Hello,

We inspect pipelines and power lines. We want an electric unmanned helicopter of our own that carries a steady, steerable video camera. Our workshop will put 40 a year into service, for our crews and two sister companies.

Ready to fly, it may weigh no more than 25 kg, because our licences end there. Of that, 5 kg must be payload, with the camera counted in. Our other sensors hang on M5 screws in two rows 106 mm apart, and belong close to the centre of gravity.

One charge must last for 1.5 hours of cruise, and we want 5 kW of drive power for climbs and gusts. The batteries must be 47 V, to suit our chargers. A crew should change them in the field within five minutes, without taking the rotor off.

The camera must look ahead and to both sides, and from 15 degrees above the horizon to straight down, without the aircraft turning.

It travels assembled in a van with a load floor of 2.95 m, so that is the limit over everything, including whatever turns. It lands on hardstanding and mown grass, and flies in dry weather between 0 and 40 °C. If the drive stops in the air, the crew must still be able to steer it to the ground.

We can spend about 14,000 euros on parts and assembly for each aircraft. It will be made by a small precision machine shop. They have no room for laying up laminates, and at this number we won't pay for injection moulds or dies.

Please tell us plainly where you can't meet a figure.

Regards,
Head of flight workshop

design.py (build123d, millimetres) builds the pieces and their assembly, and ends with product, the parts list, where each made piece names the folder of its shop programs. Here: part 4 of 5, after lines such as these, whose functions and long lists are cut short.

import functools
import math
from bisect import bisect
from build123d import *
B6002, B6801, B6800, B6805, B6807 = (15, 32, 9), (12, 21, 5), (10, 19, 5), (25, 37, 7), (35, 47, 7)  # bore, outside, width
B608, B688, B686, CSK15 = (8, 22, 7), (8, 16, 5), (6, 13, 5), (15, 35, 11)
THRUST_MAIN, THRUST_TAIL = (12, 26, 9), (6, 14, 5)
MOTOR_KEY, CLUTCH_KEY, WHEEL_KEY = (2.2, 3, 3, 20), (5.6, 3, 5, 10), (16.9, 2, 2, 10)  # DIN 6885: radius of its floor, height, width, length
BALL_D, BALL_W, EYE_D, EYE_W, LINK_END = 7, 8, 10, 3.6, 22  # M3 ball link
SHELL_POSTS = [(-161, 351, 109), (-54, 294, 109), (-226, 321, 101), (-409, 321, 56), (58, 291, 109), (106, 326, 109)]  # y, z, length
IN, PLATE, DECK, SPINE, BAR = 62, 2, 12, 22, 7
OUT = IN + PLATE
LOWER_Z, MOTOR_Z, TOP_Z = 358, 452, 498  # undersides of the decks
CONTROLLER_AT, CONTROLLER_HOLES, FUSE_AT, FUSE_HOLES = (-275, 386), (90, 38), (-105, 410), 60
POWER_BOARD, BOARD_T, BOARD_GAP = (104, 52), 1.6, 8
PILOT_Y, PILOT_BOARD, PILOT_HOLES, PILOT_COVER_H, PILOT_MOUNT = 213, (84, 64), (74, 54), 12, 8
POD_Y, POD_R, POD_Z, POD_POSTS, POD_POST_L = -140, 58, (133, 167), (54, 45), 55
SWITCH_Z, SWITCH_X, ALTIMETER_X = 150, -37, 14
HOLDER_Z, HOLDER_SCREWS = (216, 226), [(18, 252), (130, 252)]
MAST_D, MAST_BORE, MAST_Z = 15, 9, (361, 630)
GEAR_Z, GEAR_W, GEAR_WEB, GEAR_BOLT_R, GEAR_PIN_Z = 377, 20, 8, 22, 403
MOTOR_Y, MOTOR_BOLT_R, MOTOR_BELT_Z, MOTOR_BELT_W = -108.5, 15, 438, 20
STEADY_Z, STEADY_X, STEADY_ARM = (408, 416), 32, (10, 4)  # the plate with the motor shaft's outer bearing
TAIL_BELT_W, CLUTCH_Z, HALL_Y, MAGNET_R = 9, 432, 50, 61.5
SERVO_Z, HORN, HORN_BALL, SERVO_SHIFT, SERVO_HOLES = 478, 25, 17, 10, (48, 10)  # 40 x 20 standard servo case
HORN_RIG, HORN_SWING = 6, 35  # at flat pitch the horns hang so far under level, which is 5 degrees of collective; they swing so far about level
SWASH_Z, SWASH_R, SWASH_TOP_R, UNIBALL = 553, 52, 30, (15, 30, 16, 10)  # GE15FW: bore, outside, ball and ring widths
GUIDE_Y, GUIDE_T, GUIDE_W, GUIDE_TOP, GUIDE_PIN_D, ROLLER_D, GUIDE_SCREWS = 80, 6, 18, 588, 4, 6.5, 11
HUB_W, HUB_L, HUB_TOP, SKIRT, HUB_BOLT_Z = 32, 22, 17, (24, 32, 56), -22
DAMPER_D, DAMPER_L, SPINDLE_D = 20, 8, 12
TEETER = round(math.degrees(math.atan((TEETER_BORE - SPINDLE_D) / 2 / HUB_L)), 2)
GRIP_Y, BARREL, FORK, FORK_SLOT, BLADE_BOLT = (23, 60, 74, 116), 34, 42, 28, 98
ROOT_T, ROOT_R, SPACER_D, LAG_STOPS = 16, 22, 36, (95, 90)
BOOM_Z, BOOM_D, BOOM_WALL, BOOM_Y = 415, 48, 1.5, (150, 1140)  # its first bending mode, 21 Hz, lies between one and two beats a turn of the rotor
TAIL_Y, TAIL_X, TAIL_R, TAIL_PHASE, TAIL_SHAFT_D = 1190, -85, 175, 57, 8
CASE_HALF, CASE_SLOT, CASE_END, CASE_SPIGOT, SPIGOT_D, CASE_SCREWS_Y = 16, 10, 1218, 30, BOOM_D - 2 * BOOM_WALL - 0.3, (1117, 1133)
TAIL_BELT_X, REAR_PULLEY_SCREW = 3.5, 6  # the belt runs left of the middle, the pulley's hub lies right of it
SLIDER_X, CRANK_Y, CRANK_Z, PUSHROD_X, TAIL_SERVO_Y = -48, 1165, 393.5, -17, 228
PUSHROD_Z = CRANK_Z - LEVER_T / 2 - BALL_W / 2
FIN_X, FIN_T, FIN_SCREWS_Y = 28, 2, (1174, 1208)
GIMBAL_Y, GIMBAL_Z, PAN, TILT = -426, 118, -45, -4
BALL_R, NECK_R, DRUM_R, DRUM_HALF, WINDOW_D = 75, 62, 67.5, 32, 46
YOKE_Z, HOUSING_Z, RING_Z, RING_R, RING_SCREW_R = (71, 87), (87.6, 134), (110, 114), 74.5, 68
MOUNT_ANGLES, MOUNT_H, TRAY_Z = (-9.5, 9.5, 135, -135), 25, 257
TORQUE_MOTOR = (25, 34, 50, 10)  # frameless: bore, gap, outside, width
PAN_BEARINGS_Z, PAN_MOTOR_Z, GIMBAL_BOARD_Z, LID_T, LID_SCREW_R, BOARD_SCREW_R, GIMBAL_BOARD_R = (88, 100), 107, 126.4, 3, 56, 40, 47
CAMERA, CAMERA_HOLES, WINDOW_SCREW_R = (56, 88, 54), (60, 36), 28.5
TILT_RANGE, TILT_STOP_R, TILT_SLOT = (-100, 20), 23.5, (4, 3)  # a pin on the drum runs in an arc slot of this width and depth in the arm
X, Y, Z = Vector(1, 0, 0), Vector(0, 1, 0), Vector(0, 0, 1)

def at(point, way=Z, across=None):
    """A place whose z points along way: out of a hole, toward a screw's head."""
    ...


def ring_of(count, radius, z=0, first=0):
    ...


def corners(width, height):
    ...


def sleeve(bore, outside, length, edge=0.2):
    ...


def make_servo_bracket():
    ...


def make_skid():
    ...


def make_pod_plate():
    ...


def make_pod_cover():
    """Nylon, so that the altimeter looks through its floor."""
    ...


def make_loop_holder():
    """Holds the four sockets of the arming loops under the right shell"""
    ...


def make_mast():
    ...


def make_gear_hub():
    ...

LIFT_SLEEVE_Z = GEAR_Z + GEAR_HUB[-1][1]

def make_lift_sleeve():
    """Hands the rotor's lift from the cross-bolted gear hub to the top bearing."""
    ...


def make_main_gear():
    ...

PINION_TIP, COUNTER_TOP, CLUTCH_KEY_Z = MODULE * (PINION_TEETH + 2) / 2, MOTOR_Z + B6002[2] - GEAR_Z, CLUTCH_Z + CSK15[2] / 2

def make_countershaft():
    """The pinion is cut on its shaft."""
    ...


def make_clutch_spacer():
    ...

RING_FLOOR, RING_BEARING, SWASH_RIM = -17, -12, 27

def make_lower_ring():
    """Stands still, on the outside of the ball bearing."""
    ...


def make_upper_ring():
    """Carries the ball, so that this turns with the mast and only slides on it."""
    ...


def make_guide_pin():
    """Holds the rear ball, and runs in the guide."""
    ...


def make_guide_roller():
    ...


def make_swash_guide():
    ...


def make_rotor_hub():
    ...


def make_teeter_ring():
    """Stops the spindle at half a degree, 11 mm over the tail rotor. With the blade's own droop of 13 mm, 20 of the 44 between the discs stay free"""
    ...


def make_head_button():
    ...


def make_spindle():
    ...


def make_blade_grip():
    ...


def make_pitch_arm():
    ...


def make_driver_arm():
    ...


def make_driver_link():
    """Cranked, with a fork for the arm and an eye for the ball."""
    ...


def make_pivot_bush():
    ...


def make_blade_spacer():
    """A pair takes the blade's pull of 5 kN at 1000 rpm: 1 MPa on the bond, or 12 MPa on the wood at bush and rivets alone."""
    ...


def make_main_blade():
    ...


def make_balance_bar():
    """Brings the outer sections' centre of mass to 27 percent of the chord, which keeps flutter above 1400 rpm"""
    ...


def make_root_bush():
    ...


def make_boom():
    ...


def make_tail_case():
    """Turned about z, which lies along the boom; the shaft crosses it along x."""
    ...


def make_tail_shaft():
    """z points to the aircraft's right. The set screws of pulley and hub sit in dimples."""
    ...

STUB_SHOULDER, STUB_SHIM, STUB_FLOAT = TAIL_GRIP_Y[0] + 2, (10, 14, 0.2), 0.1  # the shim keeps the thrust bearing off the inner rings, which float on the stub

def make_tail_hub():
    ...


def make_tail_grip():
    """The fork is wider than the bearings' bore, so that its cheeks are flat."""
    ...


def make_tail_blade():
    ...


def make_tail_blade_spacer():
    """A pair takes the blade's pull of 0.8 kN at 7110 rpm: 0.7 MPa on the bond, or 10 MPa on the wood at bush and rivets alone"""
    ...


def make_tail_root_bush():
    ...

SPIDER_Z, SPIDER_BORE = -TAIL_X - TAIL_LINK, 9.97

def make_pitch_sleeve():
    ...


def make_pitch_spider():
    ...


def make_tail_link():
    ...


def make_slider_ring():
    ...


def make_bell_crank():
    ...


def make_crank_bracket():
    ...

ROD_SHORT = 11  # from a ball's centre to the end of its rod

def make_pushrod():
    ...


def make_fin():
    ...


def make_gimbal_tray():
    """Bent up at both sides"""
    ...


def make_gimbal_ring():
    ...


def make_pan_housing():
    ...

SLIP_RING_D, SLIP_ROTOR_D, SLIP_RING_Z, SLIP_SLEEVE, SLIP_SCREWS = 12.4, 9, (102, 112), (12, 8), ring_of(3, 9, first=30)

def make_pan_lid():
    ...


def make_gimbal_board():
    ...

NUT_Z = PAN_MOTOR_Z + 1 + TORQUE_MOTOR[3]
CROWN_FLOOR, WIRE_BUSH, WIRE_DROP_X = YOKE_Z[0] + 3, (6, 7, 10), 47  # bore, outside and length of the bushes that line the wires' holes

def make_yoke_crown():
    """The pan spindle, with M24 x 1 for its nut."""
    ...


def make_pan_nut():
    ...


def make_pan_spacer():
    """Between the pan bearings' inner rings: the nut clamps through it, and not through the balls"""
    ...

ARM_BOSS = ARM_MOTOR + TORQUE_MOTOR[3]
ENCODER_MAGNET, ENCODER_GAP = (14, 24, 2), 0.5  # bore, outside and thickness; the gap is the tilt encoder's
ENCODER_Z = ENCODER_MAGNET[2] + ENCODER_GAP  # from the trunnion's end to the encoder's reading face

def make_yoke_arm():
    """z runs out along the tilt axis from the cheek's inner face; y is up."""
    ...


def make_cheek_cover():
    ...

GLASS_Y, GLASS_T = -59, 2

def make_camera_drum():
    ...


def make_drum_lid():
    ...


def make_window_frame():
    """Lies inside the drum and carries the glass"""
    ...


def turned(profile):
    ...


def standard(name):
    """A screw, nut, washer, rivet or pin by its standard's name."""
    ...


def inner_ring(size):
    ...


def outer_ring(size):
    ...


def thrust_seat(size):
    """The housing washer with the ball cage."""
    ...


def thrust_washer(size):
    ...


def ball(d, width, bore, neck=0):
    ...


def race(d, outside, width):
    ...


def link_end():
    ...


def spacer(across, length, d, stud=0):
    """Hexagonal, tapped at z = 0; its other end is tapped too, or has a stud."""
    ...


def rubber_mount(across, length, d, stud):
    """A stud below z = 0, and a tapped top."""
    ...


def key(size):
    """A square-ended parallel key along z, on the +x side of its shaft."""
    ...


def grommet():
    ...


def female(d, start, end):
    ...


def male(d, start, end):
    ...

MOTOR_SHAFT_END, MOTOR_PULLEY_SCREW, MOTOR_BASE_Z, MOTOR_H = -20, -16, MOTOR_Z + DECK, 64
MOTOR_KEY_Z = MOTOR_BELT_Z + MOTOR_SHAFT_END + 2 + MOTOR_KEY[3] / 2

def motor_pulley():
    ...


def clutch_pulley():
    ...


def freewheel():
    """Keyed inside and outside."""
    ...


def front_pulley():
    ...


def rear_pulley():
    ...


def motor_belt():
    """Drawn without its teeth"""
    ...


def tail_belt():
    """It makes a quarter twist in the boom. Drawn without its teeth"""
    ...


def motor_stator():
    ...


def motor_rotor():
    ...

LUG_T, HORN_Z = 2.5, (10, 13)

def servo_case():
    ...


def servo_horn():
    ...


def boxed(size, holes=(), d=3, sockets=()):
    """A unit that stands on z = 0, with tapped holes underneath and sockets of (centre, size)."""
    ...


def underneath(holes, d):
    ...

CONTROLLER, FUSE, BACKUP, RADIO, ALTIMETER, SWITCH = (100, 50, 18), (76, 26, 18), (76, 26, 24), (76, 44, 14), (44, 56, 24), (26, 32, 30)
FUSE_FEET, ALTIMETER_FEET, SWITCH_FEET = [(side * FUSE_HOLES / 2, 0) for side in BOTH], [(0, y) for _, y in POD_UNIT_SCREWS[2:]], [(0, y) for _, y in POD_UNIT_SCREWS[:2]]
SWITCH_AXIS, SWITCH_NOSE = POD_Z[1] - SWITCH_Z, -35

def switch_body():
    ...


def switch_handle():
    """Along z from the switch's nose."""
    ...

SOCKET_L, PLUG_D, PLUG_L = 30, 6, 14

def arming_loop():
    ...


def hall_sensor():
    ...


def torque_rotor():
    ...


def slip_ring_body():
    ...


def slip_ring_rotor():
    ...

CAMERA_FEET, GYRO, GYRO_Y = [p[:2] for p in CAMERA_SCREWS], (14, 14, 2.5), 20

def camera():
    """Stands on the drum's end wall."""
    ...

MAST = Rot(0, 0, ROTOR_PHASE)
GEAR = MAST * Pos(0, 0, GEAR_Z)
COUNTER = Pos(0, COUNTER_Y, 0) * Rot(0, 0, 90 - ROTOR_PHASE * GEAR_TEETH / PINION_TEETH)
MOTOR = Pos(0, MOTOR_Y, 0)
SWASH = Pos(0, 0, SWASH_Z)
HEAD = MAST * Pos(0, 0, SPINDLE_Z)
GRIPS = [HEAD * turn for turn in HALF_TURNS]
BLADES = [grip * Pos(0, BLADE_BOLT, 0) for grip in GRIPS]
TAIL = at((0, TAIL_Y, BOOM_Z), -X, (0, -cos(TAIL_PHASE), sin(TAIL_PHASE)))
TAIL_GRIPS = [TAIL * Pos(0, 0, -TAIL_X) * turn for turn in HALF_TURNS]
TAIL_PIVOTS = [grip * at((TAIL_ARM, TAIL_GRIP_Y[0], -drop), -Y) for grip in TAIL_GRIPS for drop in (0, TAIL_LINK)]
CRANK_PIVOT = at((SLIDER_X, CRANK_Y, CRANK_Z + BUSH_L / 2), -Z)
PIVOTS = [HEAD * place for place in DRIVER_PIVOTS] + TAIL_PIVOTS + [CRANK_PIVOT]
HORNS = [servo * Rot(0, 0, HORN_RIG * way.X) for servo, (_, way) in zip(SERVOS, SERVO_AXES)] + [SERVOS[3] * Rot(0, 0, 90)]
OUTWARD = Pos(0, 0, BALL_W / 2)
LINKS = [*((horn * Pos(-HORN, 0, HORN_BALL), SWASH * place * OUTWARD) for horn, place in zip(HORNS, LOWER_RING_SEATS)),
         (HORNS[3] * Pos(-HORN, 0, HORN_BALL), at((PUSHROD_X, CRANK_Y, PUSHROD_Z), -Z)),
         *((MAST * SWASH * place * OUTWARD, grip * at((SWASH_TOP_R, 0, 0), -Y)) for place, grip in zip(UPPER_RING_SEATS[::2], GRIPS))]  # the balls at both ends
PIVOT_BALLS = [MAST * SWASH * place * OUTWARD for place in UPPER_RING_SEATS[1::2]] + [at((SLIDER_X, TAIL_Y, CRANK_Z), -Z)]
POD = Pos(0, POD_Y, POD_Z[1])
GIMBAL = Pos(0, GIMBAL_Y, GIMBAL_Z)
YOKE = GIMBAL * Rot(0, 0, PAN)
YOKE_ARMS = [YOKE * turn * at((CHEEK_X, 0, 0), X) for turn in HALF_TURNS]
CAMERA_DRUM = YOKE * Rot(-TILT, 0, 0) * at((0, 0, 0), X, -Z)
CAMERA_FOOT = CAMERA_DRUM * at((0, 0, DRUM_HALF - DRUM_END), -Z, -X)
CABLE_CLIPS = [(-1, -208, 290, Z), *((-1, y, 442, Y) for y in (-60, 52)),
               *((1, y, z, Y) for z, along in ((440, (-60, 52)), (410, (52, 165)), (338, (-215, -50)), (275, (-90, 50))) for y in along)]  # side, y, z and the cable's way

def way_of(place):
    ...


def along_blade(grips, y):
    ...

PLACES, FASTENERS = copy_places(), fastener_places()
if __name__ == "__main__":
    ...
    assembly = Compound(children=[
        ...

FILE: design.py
        *[place * make_skid() for place in PLACES["Skid"]],  # Skid
        *[place * spacer(7, POD_POST_L, 4, 8) for place in PLACES["Pod spacer"]],  # Pod spacer
        POD * make_pod_plate(),  # Pod plate-1
        *[place * grommet() for place in PLACES["Grommet"]],  # Grommet
        POD * make_pod_cover(),  # Pod cover-1
        POD * at((ALTIMETER_X, 0, 0), -Z) * boxed(ALTIMETER, ALTIMETER_FEET),  # Altimeter-1
        POD * at((SWITCH_X, 0, 0), -Z) * switch_body(),  # Master switch-1
        at((SWITCH_X + SWITCH_NOSE, POD_Y, SWITCH_Z), -X) * switch_handle(),  # Switch handle-1
        Pos(-OUT, 0, HOLDER_Z[0]) * make_loop_holder(),  # Loop holder-1
        *[place * turned([(PLUG_D / 2, 0), (5, 0, 0.3), (5, SOCKET_L, 0.5), (0, SOCKET_L), (0, PLUG_L + 1), (PLUG_D / 2, PLUG_L + 1)]) for place in PLACES["Loop socket"]],  # Loop socket
        *[place * arming_loop() for place in PLACES["Arming loop"]],  # Arming loop
        MOTOR * Pos(0, 0, MOTOR_BASE_Z) * motor_stator(),  # Motor stator-1
        MOTOR * Pos(0, 0, MOTOR_BASE_Z) * motor_rotor(),  # Motor rotor-1
        MOTOR * Pos(0, 0, MOTOR_BELT_Z) * motor_pulley(),  # Motor pulley-1
        MOTOR * Pos(0, 0, MOTOR_KEY_Z) * key(MOTOR_KEY),  # Motor key-1
        Pos(0, 0, MOTOR_BELT_Z) * motor_belt(),  # Motor belt-1
        COUNTER * Pos(0, 0, GEAR_Z) * make_countershaft(),  # Countershaft-1
        COUNTER * Pos(0, 0, BOOM_Z) * front_pulley(),  # Front pulley-1
        COUNTER * Pos(0, 0, MOTOR_BELT_Z) * clutch_pulley(),  # Clutch pulley-1
        COUNTER * Pos(0, 0, CLUTCH_Z) * freewheel(),  # Freewheel-1
        COUNTER * Pos(0, 0, CLUTCH_KEY_Z) * key(CLUTCH_KEY),  # Clutch key-1
        COUNTER * Pos(0, 0, CLUTCH_KEY_Z) * key(WHEEL_KEY),  # Wheel key-1
        COUNTER * Pos(0, 0, CLUTCH_Z + CSK15[2]) * make_clutch_spacer(),  # Clutch spacer-1
        *[place * inner_ring(B6002) for place in PLACES["Deck bearing inner"]],  # Deck bearing inner
        *[place * outer_ring(B6002) for place in PLACES["Deck bearing outer"]],  # Deck bearing outer
        MAST * Pos(0, 0, MAST_Z[0]) * make_mast(),  # Mast-1
        GEAR * make_gear_hub(),  # Gear hub-1
        GEAR * make_main_gear(),  # Main gear-1
        Pos(0, HALL_Y, LOWER_Z + DECK) * hall_sensor(),  # Hall sensor-1
        MAST * Pos(0, 0, LIFT_SLEEVE_Z) * make_lift_sleeve(),  # Lift sleeve-1
        *[place * servo_case() for place in PLACES["Servo"]],  # Servo
        *[place * servo_horn() for place in PLACES["Servo horn"]],  # Servo horn
        *[place * make_servo_bracket() for place in PLACES["Servo bracket"]],  # Servo bracket
        *[place * ball(BALL_D, BALL_W, 3.02, 4.6) for place in PLACES["Link ball"]],  # Link ball
        *[place * link_end() for place in PLACES["Link end"]],  # Link end
        SWASH * ball(25, UNIBALL[2], UNIBALL[0]),  # Swash ball-1
        SWASH * race(25, UNIBALL[1], UNIBALL[3]),  # Swash race-1
        SWASH * make_lower_ring(),  # Lower ring-1
        SWASH * Pos(0, 0, RING_BEARING) * inner_ring(B6807),  # Swash bearing inner-1
        SWASH * Pos(0, 0, RING_BEARING) * outer_ring(B6807),  # Swash bearing outer-1
        MAST * SWASH * make_upper_ring(),  # Upper ring-1
        LINKS[0][1] * OUTWARD * make_guide_pin(),  # Guide pin-1
        at((0, GUIDE_Y, SWASH_Z), Y) * make_guide_roller(),  # Guide roller-1
        at((0, GUIDE_Y, TOP_Z + DECK), -Y) * make_swash_guide(),  # Swash guide-1
        HEAD * make_rotor_hub(),  # Rotor hub-1
        HEAD * Pos(0, 0, HUB_TOP) * make_head_button(),  # Head button-1
        HEAD * at((0, 0, 0), Y) * make_spindle(),  # Spindle-1
        *[place * turned(sleeve(SPINDLE_D - 0.2, DAMPER_D, DAMPER_L, 0.4)) for place in PLACES["Damper"]],  # Damper
        *[place * make_teeter_ring() for place in PLACES["Teeter ring"]],  # Teeter ring
        *[place * turned(sleeve(SPINDLE_D + 0.05, 15, GRIP_Y[0] - HUB_L, 0.05)) for place in PLACES["Grip shim"]],  # Grip shim
        *[place * make_blade_grip() for place in PLACES["Blade grip"]],  # Blade grip
        *[place * make_pitch_arm() for place in PLACES["Pitch arm"]],  # Pitch arm
        *[place * inner_ring(B6801) for place in PLACES["Grip bearing inner"]],  # Grip bearing inner
        *[place * outer_ring(B6801) for place in PLACES["Grip bearing outer"]],  # Grip bearing outer
        *[place * thrust_seat(THRUST_MAIN) for place in PLACES["Thrust seat"]],  # Thrust seat
        *[place * thrust_washer(THRUST_MAIN) for place in PLACES["Thrust washer"]],  # Thrust washer
        *[place * make_driver_arm() for place in PLACES["Driver arm"]],  # Driver arm
        *[place * make_driver_link() for place in PLACES["Driver link"]],  # Driver link
        *[place * ball(BALL_D, BALL_W, 3.02, 4.6) for place in PLACES["Pivot ball"]],  # Pivot ball
        *[place * race(BALL_D, EYE_D, EYE_W) for place in PLACES["Pivot race"]],  # Pivot race
        *[place * make_pivot_bush() for place in PLACES["Pivot bush"]],  # Pivot bush
        *[place * make_main_blade() for place in PLACES["Main blade"]],  # Main blade
        *[place * make_balance_bar() for place in PLACES["Balance bar"]],  # Balance bar
        *[place * make_root_bush() for place in PLACES["Root bush"]],  # Root bush
        *[place * make_blade_spacer() for place in PLACES["Blade spacer"]],  # Blade spacer
        at((0, BOOM_Y[0], BOOM_Z), Y) * make_boom(),  # Boom-1
        Pos(0, 0, BOOM_Z) * tail_belt(),  # Tail belt-1
        at((0, TAIL_Y, BOOM_Z), Y) * make_tail_case(),  # Tail case-1
        *[place * inner_ring(B688) for place in PLACES["Tail bearing inner"]],  # Tail bearing inner
        *[place * outer_ring(B688) for place in PLACES["Tail bearing outer"]],  # Tail bearing outer
        TAIL * make_tail_shaft(),  # Tail shaft-1
        TAIL * Pos(0, 0, -TAIL_BELT_X) * rear_pulley(),  # Rear pulley-1
        TAIL_GRIPS[0] * at((0, 0, 0), Y) * make_tail_hub(),  # Tail hub-1
        *[place * make_tail_grip() for place in PLACES["Tail grip"]],  # Tail grip
        *[place * inner_ring(B686) for place in PLACES["Stub bearing inner"]],  # Stub bearing inner
        *[place * outer_ring(B686) for place in PLACES["Stub bearing outer"]],  # Stub bearing outer
        *[place * thrust_seat(THRUST_TAIL) for place in PLACES["Tail thrust seat"]],  # Tail thrust seat
        *[place * thrust_washer(THRUST_TAIL) for place in PLACES["Tail thrust washer"]],  # Tail thrust washer
        *[place * make_tail_blade() for place in PLACES["Tail blade"]],  # Tail blade
        *[place * make_tail_blade_spacer() for place in PLACES["Tail blade spacer"]],  # Tail blade spacer
        *[place * make_tail_root_bush() for place in PLACES["Tail root bush"]],  # Tail root bush
        *[place * turned(sleeve(*STUB_SHIM, 0.05)) for place in PLACES["Stub shim"]],  # Stub shim
        *[place * make_tail_link() for place in PLACES["Tail link"]],  # Tail link
        TAIL * Pos(0, 0, -SLIDER_X) * make_pitch_sleeve(),  # Pitch sleeve-1
        TAIL * Pos(0, 0, SPIDER_Z) * make_pitch_spider(),  # Pitch spider-1
        TAIL * Pos(0, 0, -SLIDER_X - B6800[2] / 2) * inner_ring(B6800),  # Slider bearing inner-1
        TAIL * Pos(0, 0, -SLIDER_X - B6800[2] / 2) * outer_ring(B6800),  # Slider bearing outer-1
        at((SLIDER_X, TAIL_Y, BOOM_Z), -X, -Y) * make_slider_ring(),  # Slider ring-1
        Pos(SLIDER_X, CRANK_Y, CRANK_Z) * make_bell_crank(),  # Bell crank-1
        at((-CASE_HALF, CRANK_Y, BOOM_Z), -Y) * make_crank_bracket(),  # Crank bracket-1
        at((PUSHROD_X, TAIL_SERVO_Y + ROD_SHORT, PUSHROD_Z), Y) * make_pushrod(),  # Pushrod-1
        *[place * turned(sleeve(3.2, 6, FIN_X - CASE_HALF)) for place in PLACES["Fin spacer"]],  # Fin spacer
        at((FIN_X, 0, 0), X) * make_fin(),  # Fin-1
        Pos(0, GIMBAL_Y, TRAY_Z) * make_gimbal_tray(),  # Gimbal tray-1
        *[place * rubber_mount(10, MOUNT_H, 4, 4) for place in PLACES["Gimbal mount"]],  # Gimbal mount
        GIMBAL * Pos(0, 0, RING_Z[0]) * make_gimbal_ring(),  # Gimbal ring-1
        GIMBAL * make_pan_housing(),  # Pan housing-1
        GIMBAL * Pos(0, 0, HOUSING_Z[1]) * make_pan_lid(),  # Pan lid-1
        *[place * spacer(5.5, HOUSING_Z[1] - GIMBAL_BOARD_Z - BOARD_T, 3, LID_T) for place in PLACES["Gimbal board spacer"]],  # Gimbal board spacer
        GIMBAL * at((0, 0, GIMBAL_BOARD_Z + BOARD_T), -Z, -X) * make_gimbal_board(),  # Gimbal board-1
        GIMBAL * slip_ring_body(),  # Slip ring body-1
        YOKE * slip_ring_rotor(),  # Slip ring rotor-1
        YOKE * Pos(0, 0, SLIP_RING_Z[0]) * turned(sleeve(SLIP_ROTOR_D - 0.2, *SLIP_SLEEVE)),  # Slip ring sleeve-1
        YOKE * Pos(0, 0, PAN_BEARINGS_Z[0] + B6805[2]) * make_pan_spacer(),  # Pan spacer-1
        *[place * inner_ring(B6805) for place in PLACES["Gimbal bearing inner"]],  # Gimbal bearing inner
        *[place * outer_ring(B6805) for place in PLACES["Gimbal bearing outer"]],  # Gimbal bearing outer
        *[place * turned(sleeve(*TORQUE_MOTOR[1:], 0.3)) for place in PLACES["Gimbal stator"]],  # Gimbal stator
        *[place * torque_rotor() for place in PLACES["Gimbal rotor"]],  # Gimbal rotor
        *[place * turned(sleeve(*ENCODER_MAGNET)) for place in PLACES["Encoder magnet"]],  # Encoder magnet
        YOKE * make_yoke_crown(),  # Yoke crown-1
        YOKE * Pos(0, 0, NUT_Z) * make_pan_nut(),  # Pan nut-1
        *[place * turned(sleeve(WIRE_BUSH[0], WIRE_BUSH[1] - 0.05, WIRE_BUSH[2])) for place in PLACES["Wire bush"]],  # Wire bush
        *[place * make_yoke_arm() for place in PLACES["Yoke arm"]],  # Yoke arm
        YOKE_ARMS[1] * Pos(0, 0, ARM_BOSS + ENCODER_Z) * turned([(13, -6), (TORQUE_MOTOR[2] / 2 - 0.03, -6), (TORQUE_MOTOR[2] / 2 - 0.03, 1, 1), (7, 1), (7, 0), (13, 0)]),  # Tilt encoder-1
        *[place * make_cheek_cover() for place in PLACES["Cheek cover"]],  # Cheek cover
        CAMERA_DRUM * make_camera_drum(),  # Camera drum-1
        CAMERA_DRUM * Rot(0, 180, 0) * make_drum_lid(),  # Drum lid-1
        CAMERA_DRUM * make_window_frame(),  # Window frame-1
        CAMERA_DRUM * at((0, GLASS_Y, 0), -Y) * turned([(0, 0), (WINDOW_D / 2 - 0.1, 0), (WINDOW_D / 2 - 0.1, GLASS_T), (0, GLASS_T)]),  # Window-1
        CAMERA_FOOT * camera(),  # Camera-1
        CAMERA_FOOT * Pos(0, GYRO_Y, CAMERA[2]) * boxed(GYRO),  # Camera gyro-1
        *[place * standard(spec) for spec, places in [FASTENERS["Deck screw"]] for place in places],  # Deck screw
        *[place * standard(spec) for spec, places in [FASTENERS["Tension screw"]] for place in places],  # Tension screw
        *[place * standard(spec) for spec, places in [FASTENERS["Bridge screw"]] for place in places],  # Bridge screw
        *[place * standard(spec) for spec, places in [FASTENERS["Arch screw"]] for place in places],  # Arch screw
        *[place * standard(spec) for spec, places in [FASTENERS["Rail screw"]] for place in places],  # Rail screw
        *[place * standard(spec) for spec, places in [FASTENERS["Latch screw"]] for place in places],  # Latch screw
        *[place * standard(spec) for spec, places in [FASTENERS["Post screw"]] for place in places],  # Post screw
        *[place * standard(spec) for spec, places in [FASTENERS["Nose post screw"]] for place in places],  # Nose post screw
        *[place * standard(spec) for spec, places in [FASTENERS["Shell post screw"]] for place in places],  # Shell post screw
        *[place * standard(spec) for spec, places in [FASTENERS["Shell screw"]] for place in places],  # Shell screw
        *[place * standard(spec) for spec, places in [FASTENERS["Shell stud"]] for place in places],  # Shell stud
        *[place * standard(spec) for spec, places in [FASTENERS["Dome nut"]] for place in places],  # Dome nut
        *[place * standard(spec) for spec, places in [FASTENERS["Hood insert"]] for place in places],  # Hood insert
        *[place * standard(spec) for spec, places in [FASTENERS["Hood screw"]] for place in places],  # Hood screw
        *[place * standard(spec) for spec, places in [FASTENERS["Inlet screw"]] for place in places],  # Inlet screw
        *[place * standard(spec) for spec, places in [FASTENERS["Holder screw"]] for place in places],  # Holder screw
        *[place * standard(spec) for spec, places in [FASTENERS["Fan screw"]] for place in places],  # Fan screw
        *[place * standard(spec) for spec, places in [FASTENERS["Backup screw"]] for place in places],  # Backup screw
        *[place * standard(spec) for spec, places in [FASTENERS["Bulkhead dowel"]] for place in places],  # Bulkhead dowel
        *[place * standard(spec) for spec, places in [FASTENERS["Bulkhead screw"]] for place in places],  # Bulkhead screw
        *[place * standard(spec) for spec, places in [FASTENERS["Steady screw"]] for place in places],  # Steady screw
        *[place * standard(spec) for spec, places in [FASTENERS["Controller screw"]] for place in places],  # Controller screw
        *[place * standard(spec) for spec, places in [FASTENERS["Unit screw"]] for place in places],  # Unit screw
        *[place * standard(spec) for spec, places in [FASTENERS["Board screw"]] for place in places],  # Board screw
        *[place * standard(spec) for spec, places in [FASTENERS["Clamp screw"]] for place in places],  # Clamp screw
        *[place * standard(spec) for spec, places in [FASTENERS["Pilot tray screw"]] for place in places],  # Pilot tray screw
        *[place * standard(spec) for spec, places in [FASTENERS["Autopilot nut"]] for place in places],  # Autopilot nut
        *[place * standard(spec) for spec, places in [FASTENERS["Autopilot screw"]] for place in places],  # Autopilot screw
        *[place * standard(spec) for spec, places in [FASTENERS["Strut screw"]] for place in places],  # Strut screw
        *[place * standard(spec) for spec, places in [FASTENERS["Foot screw"]] for place in places],  # Foot screw
        *[place * standard(spec) for spec, places in [FASTENERS["Pod screw"]] for place in places],  # Pod screw
        *[place * standard(spec) for spec, places in [FASTENERS["Pod unit screw"]] for place in places],  # Pod unit screw
        *[place * standard(spec) for spec, places in [FASTENERS["Pod cover screw"]] for place in places],  # Pod cover screw
        *[place * standard(spec) for spec, places in [FASTENERS["Motor screw"]] for place in places],  # Motor screw
        *[place * standard(spec) for spec, places in [FASTENERS["Pulley set screw"]] for place in places],  # Pulley set screw
        *[place * standard(spec) for spec, places in [FASTENERS["Gear washer"]] for place in places],  # Gear washer
        *[place * standard(spec) for spec, places in [FASTENERS["Gear screw"]] for place in places],  # Gear screw
        *[place * standard(spec) for spec, places in [FASTENERS["Gear magnet"]] for place in places],  # Gear magnet
        *[place * standard(spec) for spec, places in [FASTENERS["Sensor screw"]] for place in places],  # Sensor screw
        *[place * standard(spec) for spec, places in [FASTENERS["Cross bolt"]] for place in places],  # Cross bolt
        *[place * standard(spec) for spec, places in [FASTENERS["Cross nut"]] for place in places],  # Cross nut
        *[place * standard(spec) for spec, places in [FASTENERS["Servo screw"]] for place in places],  # Servo screw
        *[place * standard(spec) for spec, places in [FASTENERS["Bracket screw"]] for place in places],  # Bracket screw
        *[place * standard(spec) for spec, places in [FASTENERS["Tail servo screw"]] for place in places],  # Tail servo screw
        *[place * standard(spec) for spec, places in [FASTENERS["Guide screw"]] for place in places],  # Guide screw
        *[place * standard(spec) for spec, places in [FASTENERS["Horn screw"]] for place in places],  # Horn screw
        *[place * standard(spec) for spec, places in [FASTENERS["Swash screw"]] for place in places],  # Swash screw
        *[place * standard(spec) for spec, places in [FASTENERS["Ring screw"]] for place in places],  # Ring screw
        *[place * standard(spec) for spec, places in [FASTENERS["Arm ball screw"]] for place in places],  # Arm ball screw
        *[place * standard(spec) for spec, places in [FASTENERS["Slider screw"]] for place in places],  # Slider screw
        *[place * standard(spec) for spec, places in [FASTENERS["Swash rod"]] for place in places],  # Swash rod
        *[place * standard(spec) for spec, places in [FASTENERS["Pitch rod"]] for place in places],  # Pitch rod
        *[place * standard(spec) for spec, places in [FASTENERS["Pivot screw"]] for place in places],  # Pivot screw
        *[place * standard(spec) for spec, places in [FASTENERS["Driver pin"]] for place in places],  # Driver pin
        *[place * standard(spec) for spec, places in [FASTENERS["Arm screw"]] for place in places],  # Arm screw
        *[place * standard(spec) for spec, places in [FASTENERS["Spindle washer"]] for place in places],  # Spindle washer
        *[place * standard(spec) for spec, places in [FASTENERS["Spindle bolt"]] for place in places],  # Spindle bolt
        *[place * standard(spec) for spec, places in [FASTENERS["Blade bolt"]] for place in places],  # Blade bolt
        *[place * standard(spec) for spec, places in [FASTENERS["Blade nut"]] for place in places],  # Blade nut
        *[place * standard(spec) for spec, places in [FASTENERS["Root rivet"]] for place in places],  # Root rivet
        *[place * standard(spec) for spec, places in [FASTENERS["Tail root rivet"]] for place in places],  # Tail root rivet
        *[place * standard(spec) for spec, places in [FASTENERS["Case screw"]] for place in places],  # Case screw
        *[place * standard(spec) for spec, places in [FASTENERS["Shaft washer"]] for place in places],  # Shaft washer
        *[place * standard(spec) for spec, places in [FASTENERS["Shaft screw"]] for place in places],  # Shaft screw
        *[place * standard(spec) for spec, places in [FASTENERS["Hub set screw"]] for place in places],  # Hub set screw
        *[place * standard(spec) for spec, places in [FASTENERS["Stub washer"]] for place in places],  # Stub washer
        *[place * standard(spec) for spec, places in [FASTENERS["Stub screw"]] for place in places],  # Stub screw
        *[place * standard(spec) for spec, places in [FASTENERS["Tail blade bolt"]] for place in places],  # Tail blade bolt
        *[place * standard(spec) for spec, places in [FASTENERS["Tail blade nut"]] for place in places],  # Tail blade nut
        *[place * standard(spec) for spec, places in [FASTENERS["Crank bracket screw"]] for place in places],  # Crank bracket screw
        *[place * standard(spec) for spec, places in [FASTENERS["Fin screw"]] for place in places],  # Fin screw
        *[place * standard(spec) for spec, places in [FASTENERS["Tray screw"]] for place in places],  # Tray screw
        *[place * standard(spec) for spec, places in [FASTENERS["Tray nut"]] for place in places],  # Tray nut
        *[place * standard(spec) for spec, places in [FASTENERS["Mount screw"]] for place in places],  # Mount screw
        *[place * standard(spec) for spec, places in [FASTENERS["Gimbal ring screw"]] for place in places],  # Gimbal ring screw
        *[place * standard(spec) for spec, places in [FASTENERS["Lid screw"]] for place in places],  # Lid screw
        *[place * standard(spec) for spec, places in [FASTENERS["Slip ring screw"]] for place in places],  # Slip ring screw
        *[place * standard(spec) for spec, places in [FASTENERS["Tilt stop pin"]] for place in places],  # Tilt stop pin
        *[place * standard(spec) for spec, places in [FASTENERS["Gimbal board screw"]] for place in places],  # Gimbal board screw
        *[place * standard(spec) for spec, places in [FASTENERS["Yoke screw"]] for place in places],  # Yoke screw
        *[place * standard(spec) for spec, places in [FASTENERS["Cheek screw"]] for place in places],  # Cheek screw
        *[place * standard(spec) for spec, places in [FASTENERS["Drum screw"]] for place in places],  # Drum screw
        *[place * standard(spec) for spec, places in [FASTENERS["Window screw"]] for place in places],  # Window screw
        *[place * standard(spec) for spec, places in [FASTENERS["Camera screw"]] for place in places],  # Camera screw
    ])

    COUNTS = {name: len(places) for name, places in PLACES.items()} | {name: len(row[1]) for name, row in FASTENERS.items()}

    def every(*names, share=0, of=1):
        """All copies of these pieces, or one of so many equal shares of each."""
        return [f"{name}-{k + 1}" for name in names for k in range(COUNTS.get(name, 1)) if k * of // COUNTS.get(name, 1) == share]

    def some(name, *numbers):
        return [f"{name}-{k}" for k in numbers]

    def put(copies, way=None, travel=60):
        step = {"put": [copies] if isinstance(copies, str) else copies}
        return step | {"from": xyz(way), "travel": travel} if way is not None else step

    def fit(*copies, travel=60, sign=1):
        """Steps that bring copies in along their own axes."""
        steps = {}
        for copy in copies:
            name, number = copy.rsplit("-", 1)
            place = (PLACES.get(name) or FASTENERS[name][1])[int(number) - 1]
            steps.setdefault(tuple(xyz(way_of(place) * sign)), []).append(copy)
        return [put(names, way, travel) for way, names in steps.items()]

    def screw(*names, share=0, of=1):
        return [step for name in names for step in fit(*every(name, share=share, of=of))]

    def group(name, *steps):
        return {"group": name, "steps": list(steps)}

    def rings(name, number=1):
        return [f"{name} inner-{number}", f"{name} outer-{number}"]

    def xyz(point):
        return [round(c, 4) + 0 for c in (point.position if isinstance(point, Location) else Vector(point))]

    def made(material, finish, *names):
        return {name: {"folder": name.lower().replace(" ", "_"), "material": material, "finish": finish} for name in names}

    def unit(spec, material, finish, **pieces):
        """A bought unit's pieces, each with its grams."""
        return {name.replace("_", " "): {"bought": spec, "material": material, "finish": finish, "grams": grams} for name, grams in pieces.items()}

    def joint(name, kind, on, moves, place, axis=None, travel=None, **more):
        axis = way_of(place) if axis is None else axis
        return {"name": name, "type": kind, "on": on, "moves": moves, "at": xyz(place), "axis": xyz(axis), **({"range": travel} if travel else {}), **more}

    def loop(first, second, place, kind=None):
        return {"between": [first, second], "at": xyz(place), "axis": xyz(way_of(place)), **({"type": kind} if kind else {})}

    GREY, OLIVE, BLACK = "#c3ccd2 paint", "#8c8a55 paint", "#26252a anodised aluminium"
    ALLOY = "aluminium 7075-T6"
    SERVO_NAMES, SIDES, ENDS = ("rear", "right", "left", "tail"), ("right", "left"), ("aft", "fore")

    pieces = {
        **made("ASA", GREY, "Hood", "Left shell", "Right shell", "Left fairing", "Right fairing"),
        **made("PA12", GREY, "Antenna pedestal", "Pitot fairing"),
        **made("PA12", "white plastic", "Front former", "Middle former", "Rear former", "Rod guide", "Hood tab", "Nose tab", "Loop holder", "Cooling duct"),
        **made("PA12", "#2b2a2e paint", "Cooling inlet", "Pod cover"),
        **made("aluminium 6061-T6", BLACK, "Window frame"),
        **made("PA12", OLIVE, "Cheek cover"),
        **made(ALLOY, BLACK, "Side plate", "Fin", "Pod plate", "Pilot tray", "Gear arch", "Swash guide", "Driver arm", "Driver link", "Tail grip", "Tail link", "Pitch spider",
               "Bell crank", "Crank bracket", "Slider ring", "Bulkhead", "Tail blade spacer", "Head button"),
        **made(ALLOY, "#6f6d75 anodised aluminium", "Strut"),
        **made(ALLOY, "#8c8a55 anodised aluminium", "Skid foot"),
        **made(ALLOY, "aluminium", "Lower deck", "Motor deck", "Clutch deck", "Top deck", "Servo bracket", "Latch bar", "Boom bridge", "Gear hub", "Clutch spacer", "Lower ring",
               "Upper ring", "Rotor hub", "Blade grip", "Pitch arm", "Blade spacer", "Root bush", "Tail root bush", "Tail case", "Motor steady"),
        **made("aluminium 6061-T6", "aluminium", "Frame post", "Long shell post", "Middle shell post", "Short shell post", "Left rail", "Right rail", "Autopilot cover", "Boom", "Skid",
               "Pan nut", "Pan spacer", "Lift sleeve", "Shell cap"),
        **made("aluminium 6061-T6", "#8c8a55 anodised aluminium", "Gimbal ring", "Pan housing", "Pan lid", "Yoke crown", "Yoke arm", "Camera drum", "Drum lid"),
        **made("aluminium 5052-H32", BLACK, "Gimbal tray"),
        **made("alloy steel 42CrMo4", "steel", "Mast", "Spindle", "Countershaft", "Tail shaft", "Tail hub"),
        **made("stainless steel 303", "stainless steel", "Guide pin"),
        **made("stainless steel 304", "stainless steel", "Pushrod"),
        **made("phosphor bronze", "bronze", "Pivot bush", "Pitch sleeve"),
        **made("acetal (POM)", "black plastic", "Main gear", "Guide roller", "Teeter ring"),
        **made("spruce", "#b4b7bd paint", "Main blade"),
        **made("brass C360", "#b4b7bd paint", "Balance bar"),
        **made("ash", "#26252a paint", "Tail blade"),
        **made("FR4", "green", "Autopilot board", "Power board", "Gimbal board"),
        **{name: {"bought": spec} for name, (spec, _) in FASTENERS.items()},
        **{f"{name} bearing {ring}": {"bought": f"BEARING {number}"} for ring in ("inner", "outer")
           for name, number in (("Deck", 6002), ("Steady", 608), ("Grip", 6801), ("Tail", 688), ("Stub", 686), ("Slider", 6800), ("Gimbal", 6805))},
        **unit("thin-section ball bearing 6807-2RS 35 x 47 x 7", "steel", "steel", Swash_bearing_inner=11, Swash_bearing_outer=16),
        **unit("thrust ball bearing 51101 12 x 26 x 9", "steel", "steel", Thrust_seat=14, Thrust_washer=8),
        **unit("thrust ball bearing F6-14M 6 x 14 x 5", "steel", "steel", Tail_thrust_seat=2.2, Tail_thrust_washer=1.2),
        **unit("spherical plain bearing GE15FW 15 x 30 x 16", "steel", "steel", Swash_ball=26, Swash_race=20),
        **unit("pivot ball bearing 3 x 10", "steel", "steel", Pivot_ball=1.1, Pivot_race=1.2),
        **unit("M3 ball link with 7 mm ball", "steel", "steel", Link_ball=1.1),
        **unit("M3 ball link with 7 mm ball", "PA6-GF30", "black plastic", Link_end=0.8),
        **unit("one-way ball bearing CSK15PP 15 x 35 x 11, 17 N m", "steel", "steel", Freewheel=60),
        **unit("parallel key DIN 6885 B 3 x 3 x 20", "steel", "steel", Motor_key=1.4),
        **unit("parallel key DIN 6885-3 B 5 x 3 x 10", "steel", "steel", Clutch_key=1.2),
        **unit("parallel key DIN 6885 B 2 x 2 x 10", "steel", "steel", Wheel_key=0.3),
        **unit("shanked socket cap screw M5 x 35, class 12.9, plain for 22.5", "steel", "blackened steel", Cross_bolt=6.5),
        **unit("shanked countersunk socket screw M6 x 50, class 12.9, plain for 40.5", "steel", "blackened steel", Blade_bolt=11.5),
        **unit("shanked socket cap screw M4 x 30, class 12.9, plain for 20.5", "steel", "blackened steel", Tail_blade_bolt=3.7),
        **unit("damper bush 12 x 20 x 8, 90 Shore A", "rubber NBR", "black rubber", Damper=2),
        **unit("shim ring 12 x 15 x 1", "steel", "steel", Grip_shim=0.5),
        **unit("shim ring 10 x 14 x 0.2", "steel", "steel", Stub_shim=0.1),
        **unit("ventilated brushless outrunner motor 63 x 64, 280 rpm/V, 5 kW, 145 A peak, long keyed 8 mm shaft", "steel", "black", Motor_stator=520, Motor_rotor=330),
        **unit("speed controller 60 V 200 A with anti-spark, telemetry and a 12 V fan output", "aluminium", BLACK, Speed_controller=260),
        **unit("timing pulley HTD 5M, 20 teeth, 8 bore with keyway", "steel", "steel", Motor_pulley=135),
        **unit("timing pulley HTD 5M, 50 teeth, 35 bore with keyway", "aluminium", "aluminium", Clutch_pulley=135),
        **unit("timing pulley HTD 3M, 32 teeth, 17 bore", "aluminium", "aluminium", Front_pulley=22),
        **unit("timing pulley HTD 3M, 18 teeth, 8 bore", "aluminium", "aluminium", Rear_pulley=8),
        **unit("timing belt HTD 565-5M-20", "rubber", "black rubber", Motor_belt=42),
        **unit("timing belt HTD 2286-3M-9", "rubber", "black rubber", Tail_belt=50),
        **unit("brushless servo 40 x 20, 12 V 2.5 A, 5 N m, with position sensor", "aluminium", BLACK, Servo=78, Servo_horn=4),
        **unit("lithium-ion battery module 13S 47 V 23 Ah in a keyed plastic case, with protection board, thermistor, two handles and shrouded stacking plugs", "plastic", "#2f4f8f plastic", Battery=4500),
        **unit("self-adhesive EPDM foam pad 40 x 20 x 5", "foam", "black rubber", Latch_pad=0.6),
        **unit("self-adhesive cable clip 8 mm", "PA6", "black plastic", Cable_clip=0.6),
        **unit("backup supply 12 V 10 A: 3S lithium pack 0.65 Ah with protection, thermistor, charger and switch-over for two rails", "plastic", "black plastic", Backup_supply=85),
        **unit("fan 60 x 60 x 25, 12 V 6 W, 20 l/s, 150 Pa", "plastic", "black plastic", Fan=75),
        **unit("bolt-down fuse block 58 V: a 150 A fuse and a 10 A fuse side by side on one input stud", "plastic", "black plastic", Fuse=53),
        **unit("battery master switch 60 V 150 A with T-handle", "plastic", "#2b2a2e plastic", Master_switch=75, Switch_handle=16),
        **unit("6 mm bullet socket 150 A in its housing", "plastic", "black plastic", Loop_socket=6),
        **unit("arming loop 150 A with two 6 mm bullet plugs", "silicone", "#c9a227 rubber", Arming_loop=24),
        **unit("data and video radio 12 V 6 W with Ethernet and serial ports and its antenna", "aluminium", "aluminium", Radio=70),
        **unit("radar altimeter 5 V 1.5 W", "plastic", "black plastic", Altimeter=75),
        **unit("GNSS antenna with receiver and three-axis compass 5 V, adhesive mount", "plastic", "#c3ccd2 plastic", Antenna=110),
        **unit("pitot probe 10 x 28", "aluminium", "aluminium", Pitot_probe=5),
        **unit("Hall speed sensor 5 V", "plastic", "black plastic", Hall_sensor=2),
        **unit("rubber mount 8 x 8 M3", "rubber", "black rubber", Autopilot_mount=1.5),
        **unit("rubber mount 10 x 25 M4", "rubber", "#b9b9a8 rubber", Gimbal_mount=5),
        **unit("cable grommet 8 x 12 x 2", "rubber", "black rubber", Grommet=0.5),
        **unit("insulating bush 6 x 7 x 10", "PA6", "white plastic", Wire_bush=0.1),
        **unit("hex spacer M3 x 8", "aluminium", "aluminium", Board_spacer=0.4),
        **unit("hex spacer M3 x 6 with stud", "aluminium", "aluminium", Gimbal_board_spacer=0.4),
        **unit("hex spacer M4 x 55 with stud", "aluminium", "aluminium", Pod_spacer=6),
        **unit("hex spacer M4 x 36 with stud", "aluminium", "aluminium", Steady_post=4),
        **unit("spacer sleeve 3.2 x 6 x 12", "aluminium", "aluminium", Fin_spacer=0.7),
        **unit("frameless brushless torque motor 50 x 10, 12 V 1.5 A, 0.3 N m", "steel", "steel", Gimbal_stator=62, Gimbal_rotor=28),
        **unit("capsule slip ring 12.4 mm, 15 ways of 2 A and two pairs for 100 Mbit Ethernet", "plastic", "black plastic", Slip_ring_body=8, Slip_ring_rotor=2),
        **unit("silicone tube 9 x 12, 8 long", "silicone", "white rubber", Slip_ring_sleeve=0.5),
        **unit("encoder ring magnet 14 x 24 x 2, N45SH, magnetised across its diameter, epoxy-coated", "NdFeB", "black", Encoder_magnet=4.5),
        **unit("hollow-shaft magnetic encoder 50 mm, 3.3 V, 14 bit", "plastic", "black plastic", Tilt_encoder=12),
        **unit("zoom camera block 30x, 12 V 5 W, with H.264 encoder and Ethernet", "aluminium", "black", Camera=290),
        **unit("inertial module 3.3 V: three gyros and three accelerometers, serial, 1 kHz", "plastic", "black plastic", Camera_gyro=1),
        **unit("optical window 46 x 2", "glass", "#1a1c22 glass", Window=8)}

    planned_threads = {
        "Link end": [female(3, (LINK_END, 0, 0), (10, 0, 0))], "Servo horn": [female(3, (-HORN, 0, HORN_Z[1]), (-HORN, 0, HORN_Z[0]))],
        "Motor stator": [female(4, p, (*p[:2], 7)) for p in ring_of(4, MOTOR_BOLT_R, first=45)],
        "Motor pulley": [female(4, (-10, 0, MOTOR_PULLEY_SCREW), (-3, 0, MOTOR_PULLEY_SCREW))], "Front pulley": [female(4, (12.5, 0, 10), (8, 0, 10))],
        "Rear pulley": [female(4, (8, 0, TAIL_BELT_X + REAR_PULLEY_SCREW), (3, 0, TAIL_BELT_X + REAR_PULLEY_SCREW))],
        "Speed controller": underneath(corners(*CONTROLLER_HOLES), 3), "Fuse": underneath(FUSE_FEET, 4), "Radio": underneath(FUSE_FEET, 4),
        "Altimeter": underneath(ALTIMETER_FEET, 3), "Master switch": underneath(SWITCH_FEET, 3), "Camera": underneath(CAMERA_FEET, 3),
        "Backup supply": underneath(FUSE_FEET, 4), "Board spacer": underneath([(0, 0)], 3),
        "Gimbal board spacer": [female(3, (0, 0, 0), (0, 0, 5)), male(3, (0, 0, 6), (0, 0, 6 + LID_T))],
        "Pod spacer": [female(4, (0, 0, 0), (0, 0, 10)), male(4, (0, 0, POD_POST_L), (0, 0, POD_POST_L + 8))],
        "Autopilot mount": [male(3, (0, 0, 0), (0, 0, -6)), female(3, (0, 0, PILOT_MOUNT), (0, 0, 2))],
        "Gimbal mount": [male(4, (0, 0, 0), (0, 0, -4)), female(4, (0, 0, MOUNT_H), (0, 0, MOUNT_H - 8))],
        "Guide pin": [male(3, (0, 0, -BALL_W + 1), (0, 0, -BALL_W - 6))], "Lower ring": [female(3, (0, SWASH_R - BALL_W / 2, 0), (0, 39, 0))],
        "Steady post": [female(4, (0, 0, 0), (0, 0, 10)), male(4, (0, 0, MOTOR_Z - STEADY_Z[1]), (0, 0, MOTOR_Z - STEADY_Z[1] + 8))],
        "Cross bolt": [male(5, (0, 0, -22.5), (0, 0, -35))], "Blade bolt": [male(6, (0, 0, -40.5), (0, 0, -50))], "Tail blade bolt": [male(4, (0, 0, -20.5), (0, 0, -30))],
        "Long shell post": [female(4, (0, 0, z), (0, 0, z + depth)) for z, depth in ((0, 11), (SHELL_POSTS[0][2], -11))],
        "Head button": [male(4, (0, 0, 0), (0, 0, -5))], "Rotor hub": [female(4, (0, 0, HUB_TOP), (0, 0, 7))],
        "Yoke crown": [male(8, (0, 0, NUT_Z + 4.5), (0, 0, NUT_Z)) | {"d": 24, "pitch": 1}], "Pan nut": [female(8, (0, 0, 4.5), (0, 0, 0)) | {"d": 24, "pitch": 1}]}
    for name, threads in planned_threads.items():
        pieces[name]["threads"] = threads

    bodies = {
        "frame": every("Side plate"),
        "motor": every("Motor rotor", "Motor pulley", "Motor key", "Steady bearing inner") + some("Pulley set screw", 1),
        "countershaft": every("Countershaft", "Front pulley", "Clutch pulley", "Freewheel", "Clutch key", "Wheel key", "Clutch spacer") + some("Pulley set screw", 2)
        + some("Deck bearing inner", 2, 3),
        "rotor": every("Mast", "Gear hub", "Main gear", "Gear washer", "Gear screw", "Gear magnet", "Cross bolt", "Cross nut", "Lift sleeve", "Rotor hub", "Head button", "Damper", "Teeter ring")
        + some("Deck bearing inner", 1, 4) + some("Pivot bush", 1, 2) + some("Pivot screw", 1, 2),
        "spindle": every("Spindle", "Grip shim", "Grip bearing inner", "Thrust washer", "Spindle washer", "Spindle bolt"),
        **{f"{name} horn": [f"Servo horn-{k + 1}", f"Link ball-{2 * k + 1}", f"Horn screw-{k + 1}"] for k, name in enumerate(SERVO_NAMES)},
        **{f"{name} link": [f"Swash rod-{k + 1}" if k < 3 else "Pushrod-1", *some("Link end", 2 * k + 1, 2 * k + 2)] for k, name in enumerate(SERVO_NAMES)},
        "swash ball": every("Swash ball"), "guide roller": every("Guide roller"),
        "lower ring": every("Lower ring", "Swash bearing outer", "Guide pin", "Swash screw") + some("Link ball", 2, 4, 6),
        "upper ring": every("Upper ring", "Swash race", "Swash bearing inner", "Ring screw") + some("Link ball", 9, 11) + some("Pivot ball", 1, 2),
        "tail rotor": every("Tail shaft", "Rear pulley", "Tail bearing inner", "Shaft washer", "Shaft screw", "Tail hub", "Hub set screw", "Stub bearing inner", "Tail thrust washer",
                            "Stub washer", "Stub screw") + some("Pulley set screw", 3),
        "pitch sleeve": every("Pitch sleeve", "Pitch spider", "Slider bearing inner") + some("Pivot bush", 4, 6) + some("Pivot screw", 4, 6),
        "slider ring": every("Slider ring", "Slider bearing outer", "Slider screw") + some("Pivot ball", 3),
        "bell crank": every("Bell crank") + ["Pivot race-3", "Link ball-8", "Horn screw-5"],
        "yoke": every("Yoke crown", "Wire bush", "Pan nut", "Pan spacer", "Slip ring rotor", "Slip ring sleeve", "Yoke arm", "Yoke screw", "Cheek cover", "Cheek screw", "Tilt encoder") + some("Gimbal bearing inner", 1, 2)
        + some("Gimbal bearing outer", 3, 4) + ["Gimbal rotor-1", "Gimbal stator-2", "Encoder magnet-1"],
        "camera": every("Camera drum", "Drum lid", "Window frame", "Window", "Camera", "Camera gyro", "Tilt stop pin", "Drum screw", "Window screw", "Camera screw") + some("Gimbal bearing inner", 3, 4)
        + ["Gimbal rotor-2", "Encoder magnet-2"],
        "switch handle": every("Switch handle")}
    for k, end in enumerate(ENDS):
        bodies |= {
            f"{end} driver arm": every("Driver arm", share=k, of=2),
            f"{end} driver link": every("Driver link", "Driver pin", share=k, of=2) + some("Pivot race", k + 1),
            f"{end} pitch link": some("Pitch rod", k + 1) + some("Link end", 2 * k + 9, 2 * k + 10),
            f"{end} grip": every("Blade grip", "Pitch arm", "Arm screw", "Arm ball screw", "Grip bearing outer", "Thrust seat", "Blade bolt", "Blade nut", share=k, of=2)
            + some("Link ball", 2 * k + 10),
            f"{end} blade": every("Main blade", "Balance bar", "Root bush", "Blade spacer", "Root rivet", share=k, of=2),
            f"{end} tail grip": every("Tail grip", "Stub bearing outer", "Stub shim", "Tail thrust seat", "Tail blade", "Tail blade spacer", "Tail root bush", "Tail root rivet",
                                      "Tail blade bolt", "Tail blade nut", share=k, of=2)
            + some("Pivot bush", 2 * k + 3) + some("Pivot screw", 2 * k + 3),
            f"{end} tail link": every("Tail link", share=k, of=2)}

    def pairs(how, *rows):
        return [[first, second, how] for firsts, second in rows for first in ([firsts] if isinstance(firsts, str) else firsts)]

    joins = [
        *pairs("press", (some("Deck bearing outer", 1, 2), "Lower deck-1"), ("Deck bearing outer-3", "Clutch deck-1"), ("Deck bearing outer-4", "Top deck-1"),
               (some("Deck bearing inner", 1, 4), "Mast-1"), (some("Deck bearing inner", 2, 3) + ["Freewheel-1"], "Countershaft-1"), ("Freewheel-1", "Clutch pulley-1"),
               (every("Tail bearing outer"), "Tail case-1"), ("Steady bearing outer-1", "Motor steady-1"), ("Steady bearing inner-1", "Motor rotor-1"), ("Tilt stop pin-1", "Camera drum-1"),
               *((every("Bulkhead dowel", share=k, of=3), f"{deck} deck-1") for k, deck in enumerate(("Lower", "Clutch", "Top"))), (["Slip ring rotor-1", "Yoke crown-1"], "Slip ring sleeve-1"),
               (["Slider bearing inner-1", "Pitch spider-1"], "Pitch sleeve-1"), ("Pivot race-3", "Bell crank-1"), ("Gear magnet-1", "Main gear-1"),
               (some("Gimbal bearing outer", 1, 2), "Pan housing-1"), (some("Gimbal bearing inner", 1, 2), "Yoke crown-1"), ("Gimbal bearing inner-3", "Camera drum-1"),
               ("Gimbal bearing inner-4", "Drum lid-1"), ("Hood insert-5", "Nose tab-1"), *((f"Hood insert-{k}", f"Hood tab-{k}") for k in (1, 2, 3, 4)),
               *((some("Loop socket", 2 * k - 1, 2 * k), f"Arming loop-{k}") for k in (1, 2)),
               *((some("Grip bearing outer", 2 * k - 1, 2 * k), f"Blade grip-{k}") for k in (1, 2)), *((some("Stub bearing outer", 2 * k - 1, 2 * k), f"Tail grip-{k}") for k in (1, 2)),
               *(([f"Pivot race-{k}", f"Driver pin-{k}"], f"Driver link-{k}") for k in (1, 2)), *((f"Gimbal bearing outer-{k + 2}", f"Yoke arm-{k}") for k in (1, 2))),
        *pairs("glue", (every("Front former", "Middle former", "Rear former", "Rod guide"), "Boom-1"),
               *((every("Front former", "Middle former", "Rear former", "Antenna pedestal"), half) for half in ("Left fairing-1", "Right fairing-1")),
               (some("Hood tab", 1, 3) + every("Shell cap"), "Right shell-1"), (some("Hood tab", 2, 4) + every("Nose tab", "Pitot fairing"), "Left shell-1"),
               ("Antenna-1", "Antenna pedestal-1"), ("Pitot probe-1", "Pitot fairing-1"), (every("Loop socket"), "Loop holder-1"),
               *((every("Root bush", "Blade spacer", "Balance bar", share=k, of=2), f"Main blade-{k + 1}") for k in (0, 1)),
               *((every("Tail root bush", "Tail blade spacer", share=k, of=2), f"Tail blade-{k + 1}") for k in (0, 1)), ("Camera gyro-1", "Camera-1"),
               *((f"Cable clip-{k + 1}", f"Side plate-{1 + (side > 0)}") for k, (side, *_) in enumerate(CABLE_CLIPS)), ("Latch pad-1", "Latch bar-1"), ("Wheel key-1", "Clutch pulley-1"),
               (["Swash race-1", "Swash bearing inner-1"], "Upper ring-1"), ("Swash bearing outer-1", "Lower ring-1"), ("Slider bearing outer-1", "Slider ring-1"),
               ("Window-1", "Window frame-1"), ("Gimbal stator-1", "Pan housing-1"), ("Gimbal stator-2", "Yoke arm-1"),
               (["Gimbal rotor-1", "Encoder magnet-1", *every("Wire bush")], "Yoke crown-1"), ("Gimbal rotor-2", "Camera drum-1"), ("Encoder magnet-2", "Drum lid-1"),
               ("Tilt encoder-1", "Yoke arm-2")),
        *pairs("clamp", (some("Skid foot", 1, 3), "Skid-1"), (some("Skid foot", 2, 4), "Skid-2"), (every("Boom bridge"), "Boom-1"))]

    # The autopilot keeps the swash servos within 10 degrees of tilt and -4 to +14 degrees of collective pitch, which they reach together.
    # It holds the swashplate level while the skids are down. The guide roller also turns on its pin
    joints = [
        joint("main rotor", "hinge", "frame", "rotor", HEAD, -Z),
        joint("countershaft", "hinge", "frame", "countershaft", COUNTER * Pos(0, 0, GEAR_Z)),
        joint("motor", "hinge", "frame", "motor", MOTOR * Pos(0, 0, MOTOR_BASE_Z)),
        joint("tail rotor", "hinge", "frame", "tail rotor", TAIL),
        *(joint(f"{name} servo", "hinge", "frame", f"{name} horn", horn, -X, [HORN_RIG - HORN_SWING, HORN_RIG + HORN_SWING]) for name, horn in zip(SERVO_NAMES[:3], HORNS)),
        joint("tail servo", "hinge", "frame", "tail horn", HORNS[3], Z, [-10.5, 17.3]),
        *(joint(f"{name} link", "ball", f"{name} horn", f"{name} link", link[0], link[1].position - link[0].position) for name, link in zip(SERVO_NAMES, LINKS)),
        joint("collective", "slide", "rotor", "swash ball", SWASH, Z, [-12, 17]),
        joint("cyclic", "ball", "swash ball", "upper ring", SWASH, Z, [-13, 13]),
        joint("lower ring", "hinge", "upper ring", "lower ring", SWASH, Z),
        joint("guide roller", "slide", "lower ring", "guide roller", Pos(0, GUIDE_Y, SWASH_Z), Y, [-0.1, 2.2]),
        joint("teeter", "hinge", "rotor", "spindle", HEAD, way_of(PIVOTS[0]), [-TEETER, TEETER], holds_by=["Damper-1", "Spindle-1"]),
        joint("tail pitch slide", "slide", "tail rotor", "pitch sleeve", TAIL * Pos(0, 0, -SLIDER_X), -X, [-4, 6.2]),
        joint("slider ring", "hinge", "pitch sleeve", "slider ring", TAIL * Pos(0, 0, -SLIDER_X)),
        joint("bell crank", "hinge", "frame", "bell crank", CRANK_PIVOT, Z),
        joint("gimbal pan", "hinge", "frame", "yoke", GIMBAL),
        joint("gimbal tilt", "hinge", "yoke", "camera", CAMERA_DRUM, -way_of(CAMERA_DRUM), [end - TILT for end in TILT_RANGE]),
        joint("master switch", "hinge", "frame", "switch handle", Pos(SWITCH_X, POD_Y, SWITCH_Z), -X, [0, 90], holds_by=every("Master switch", "Switch handle"))]
    loops = [
        *(loop(f"{name} link", "lower ring", link[1], "ball") for name, link in zip(SERVO_NAMES[:3], LINKS)),
        {"between": ["frame", "guide roller"], "type": "slot", "at": [0, GUIDE_Y, SWASH_Z], "axis": [0, 1, 0], "along": [0, 0, 1]},
        loop("tail link", "bell crank", LINKS[3][1], "ball"),
        loop("bell crank", "slider ring", PIVOT_BALLS[2], "ball")]
    for k, end in enumerate(ENDS):
        span, tail_span = way_of(along_blade(GRIPS, 0)[k]), way_of(along_blade(TAIL_GRIPS, 0)[k])
        joints += [
            joint(f"{end} driver arm", "hinge", "rotor", f"{end} driver arm", PIVOTS[k]),
            joint(f"{end} driver link", "hinge", f"{end} driver arm", f"{end} driver link", FASTENERS["Driver pin"][1][k]),
            joint(f"{end} pitch link", "ball", "upper ring", f"{end} pitch link", LINKS[4 + k][0], Z),
            joint(f"{end} blade pitch", "hinge", "spindle", f"{end} grip", GRIPS[k], -span),
            joint(f"{end} blade lag", "hinge", f"{end} grip", f"{end} blade", BLADES[k], Z, [-LAG_STOPS[0], LAG_STOPS[1]], holds_by=[f"Blade spacer-{2 * k + 1}", f"Blade grip-{k + 1}"]),
            joint(f"{end} tail pitch", "hinge", "tail rotor", f"{end} tail grip", TAIL_GRIPS[k], -tail_span),
            joint(f"{end} tail link", "hinge", "pitch sleeve", f"{end} tail link", TAIL_PIVOTS[2 * k + 1])]
        loops += [loop(f"{end} driver link", "upper ring", PIVOT_BALLS[k], "ball"), loop(f"{end} pitch link", f"{end} grip", LINKS[4 + k][1], "ball"),
                  loop(f"{end} tail link", f"{end} tail grip", TAIL_PIVOTS[2 * k])]

    def link_steps(k, rod):
        """A link's rod, then both ends with their balls."""
        way = (LINKS[k][1].position - LINKS[k][0].position).normalized()
        return [put(rod), *(put([f"Link end-{2 * k + j}", f"Link ball-{2 * k + j}"], way * sign, 30) for j, sign in ((1, -1), (2, 1)))]

    def clips(side):
        return [f"Cable clip-{k + 1}" for k, clip in enumerate(CABLE_CLIPS) if clip[0] == side]

    order = [
        group("main gear", put("Gear hub-1"), put("Main gear-1", Z), *screw("Gear washer", "Gear screw", "Gear magnet")),
        group("clutch", put("Clutch pulley-1"), put("Freewheel-1", -Z), put("Wheel key-1", -Z)),
        group("clutch deck", put("Clutch deck-1"), put(rings("Deck bearing", 3), -Z), *screw("Bulkhead dowel", share=1, of=3)),
        group("motor steady", put("Motor steady-1"), put(rings("Steady bearing"), Z)),
        group("tail belt", put(every("Front pulley", "Rear pulley")), {"put": ["Tail belt-1"], "in_place": "threaded"}),
        group("cooling", put("Cooling inlet-1"), put("Fan-1", Z), put("Cooling duct-1", Z), *screw("Fan screw")),
        group("latch", put("Latch bar-1"), put("Latch pad-1", Y)),
        group("motor deck", put("Motor deck-1"), put(every("Motor stator", "Motor rotor"), Z, 80), *screw("Motor screw"), put("Motor key-1", X), put("Motor pulley-1", -Z),
              *fit("Pulley set screw-1"), put(every("Steady post"), -Z))]
    for k, name in enumerate(SERVO_NAMES):
        link = group(f"{name} link", *link_steps(k, f"Swash rod-{k + 1}")) if k < 3 else None
        order += [link] * (k < 3) + [group(
            f"{name} servo", put([f"Servo-{k + 1}", f"Servo horn-{k + 1}"]), put(f"Servo bracket-{k + 1}", Z if k < 3 else -X), *screw("Servo screw", share=k, of=4),
            put(f"@{name} link" if link else ["Link end-7", "Link ball-7"], way_of(HORNS[k])), *fit(f"Horn screw-{k + 1}"))]
    order += [
        group("top deck", put("Top deck-1"), put(rings("Deck bearing", 4), -Z), put("Swash guide-1", Z), *screw("Guide screw"), *(put(f"@{name} servo", -Z, 120) for name in SERVO_NAMES[:3]),
              *screw("Bracket screw"), *screw("Bulkhead dowel", share=2, of=3)),
        group("right side", put("Side plate-1"), put("Right rail-1", X), put(some("Frame post", 1, 2, 3), X), put("@tail servo", X), put(every("Gear arch"), X), *screw("Arch screw", share=0, of=2),
              put(every("Long shell post", "Middle shell post", "Short shell post", share=0, of=2) + every("Loop holder", "Speed controller", "Fuse"), -X),
              *screw("Rail screw", "Post screw", "Shell post screw", "Unit screw", share=0, of=2), *screw("Tail servo screw", "Holder screw", "Controller screw"), put(every("Loop socket"), -Z),
              put(clips(-1), -X, 20)),
        group("left side", put("Side plate-2"), put("Left rail-1", -X), put(every("Long shell post", "Middle shell post", "Short shell post", share=1, of=2) + every("Board spacer", "Radio", "Backup supply"), X),
              put("Power board-1", X), *screw("Rail screw", "Shell post screw", "Unit screw", share=1, of=2), *screw("Board screw", "Backup screw"), put(clips(1), X, 20)),
        group("boom clamps", put("Pilot tray-1"), put(every("Boom bridge"), -Z), *screw("Clamp screw", "Pilot tray screw", "Autopilot mount", "Autopilot nut"), put("Autopilot board-1", Z),
              put("Autopilot cover-1", Z), *screw("Autopilot screw")),
        *(group(f"{side} gear", put(f"Skid-{k + 1}"), put(f"Skid foot-{k + 3}", Y, 500), put(f"Skid foot-{k + 1}", Y, 120), *fit(*some("Strut", k + 1, k + 3)), *screw("Foot screw", share=k, of=2))
          for k, side in enumerate(SIDES)),
        group("pod", put("Pod plate-1"), *fit(*every("Grommet")), put("Altimeter-1", -Z), put(every("Master switch", "Switch handle"), -Z), *screw("Pod unit screw"), put("Pod cover-1", -Z), *screw("Pod cover screw")),
        group("bell crank", put("Bell crank-1"), put(["Pivot race-3", "Pivot ball-3"], Z)),
        group("tail case", put("Tail case-1"), put(rings("Tail bearing", 1), -X), put(rings("Tail bearing", 2), X),
              put("Crank bracket-1", -X), *screw("Crank bracket screw"), put("@bell crank", -Z), *fit("Pivot bush-7"), *fit("Pivot screw-7")),
        group("boom", put("Boom-1"), put("Rod guide-1", -Y, 390), put("Front former-1", -Y, 200), put("Middle former-1", Y, 470), put("Rod guide-2", Y, 290), put("Rear former-1", Y, 110)),
        group("slider ring", put("Slider ring-1"), put(rings("Slider bearing"), -X)),
        group("slider", put("Pitch sleeve-1"), put("@slider ring", -X), put("Pitch spider-1", -X))]
    head, tail_head, yoke = [put("Rotor hub-1"), put("Head button-1", Z), *screw("Damper", "Teeter ring"), put("Spindle-1", way_of(along_blade(GRIPS, 0)[0]), 130), *screw("Grip shim")], [put("Tail hub-1")], []
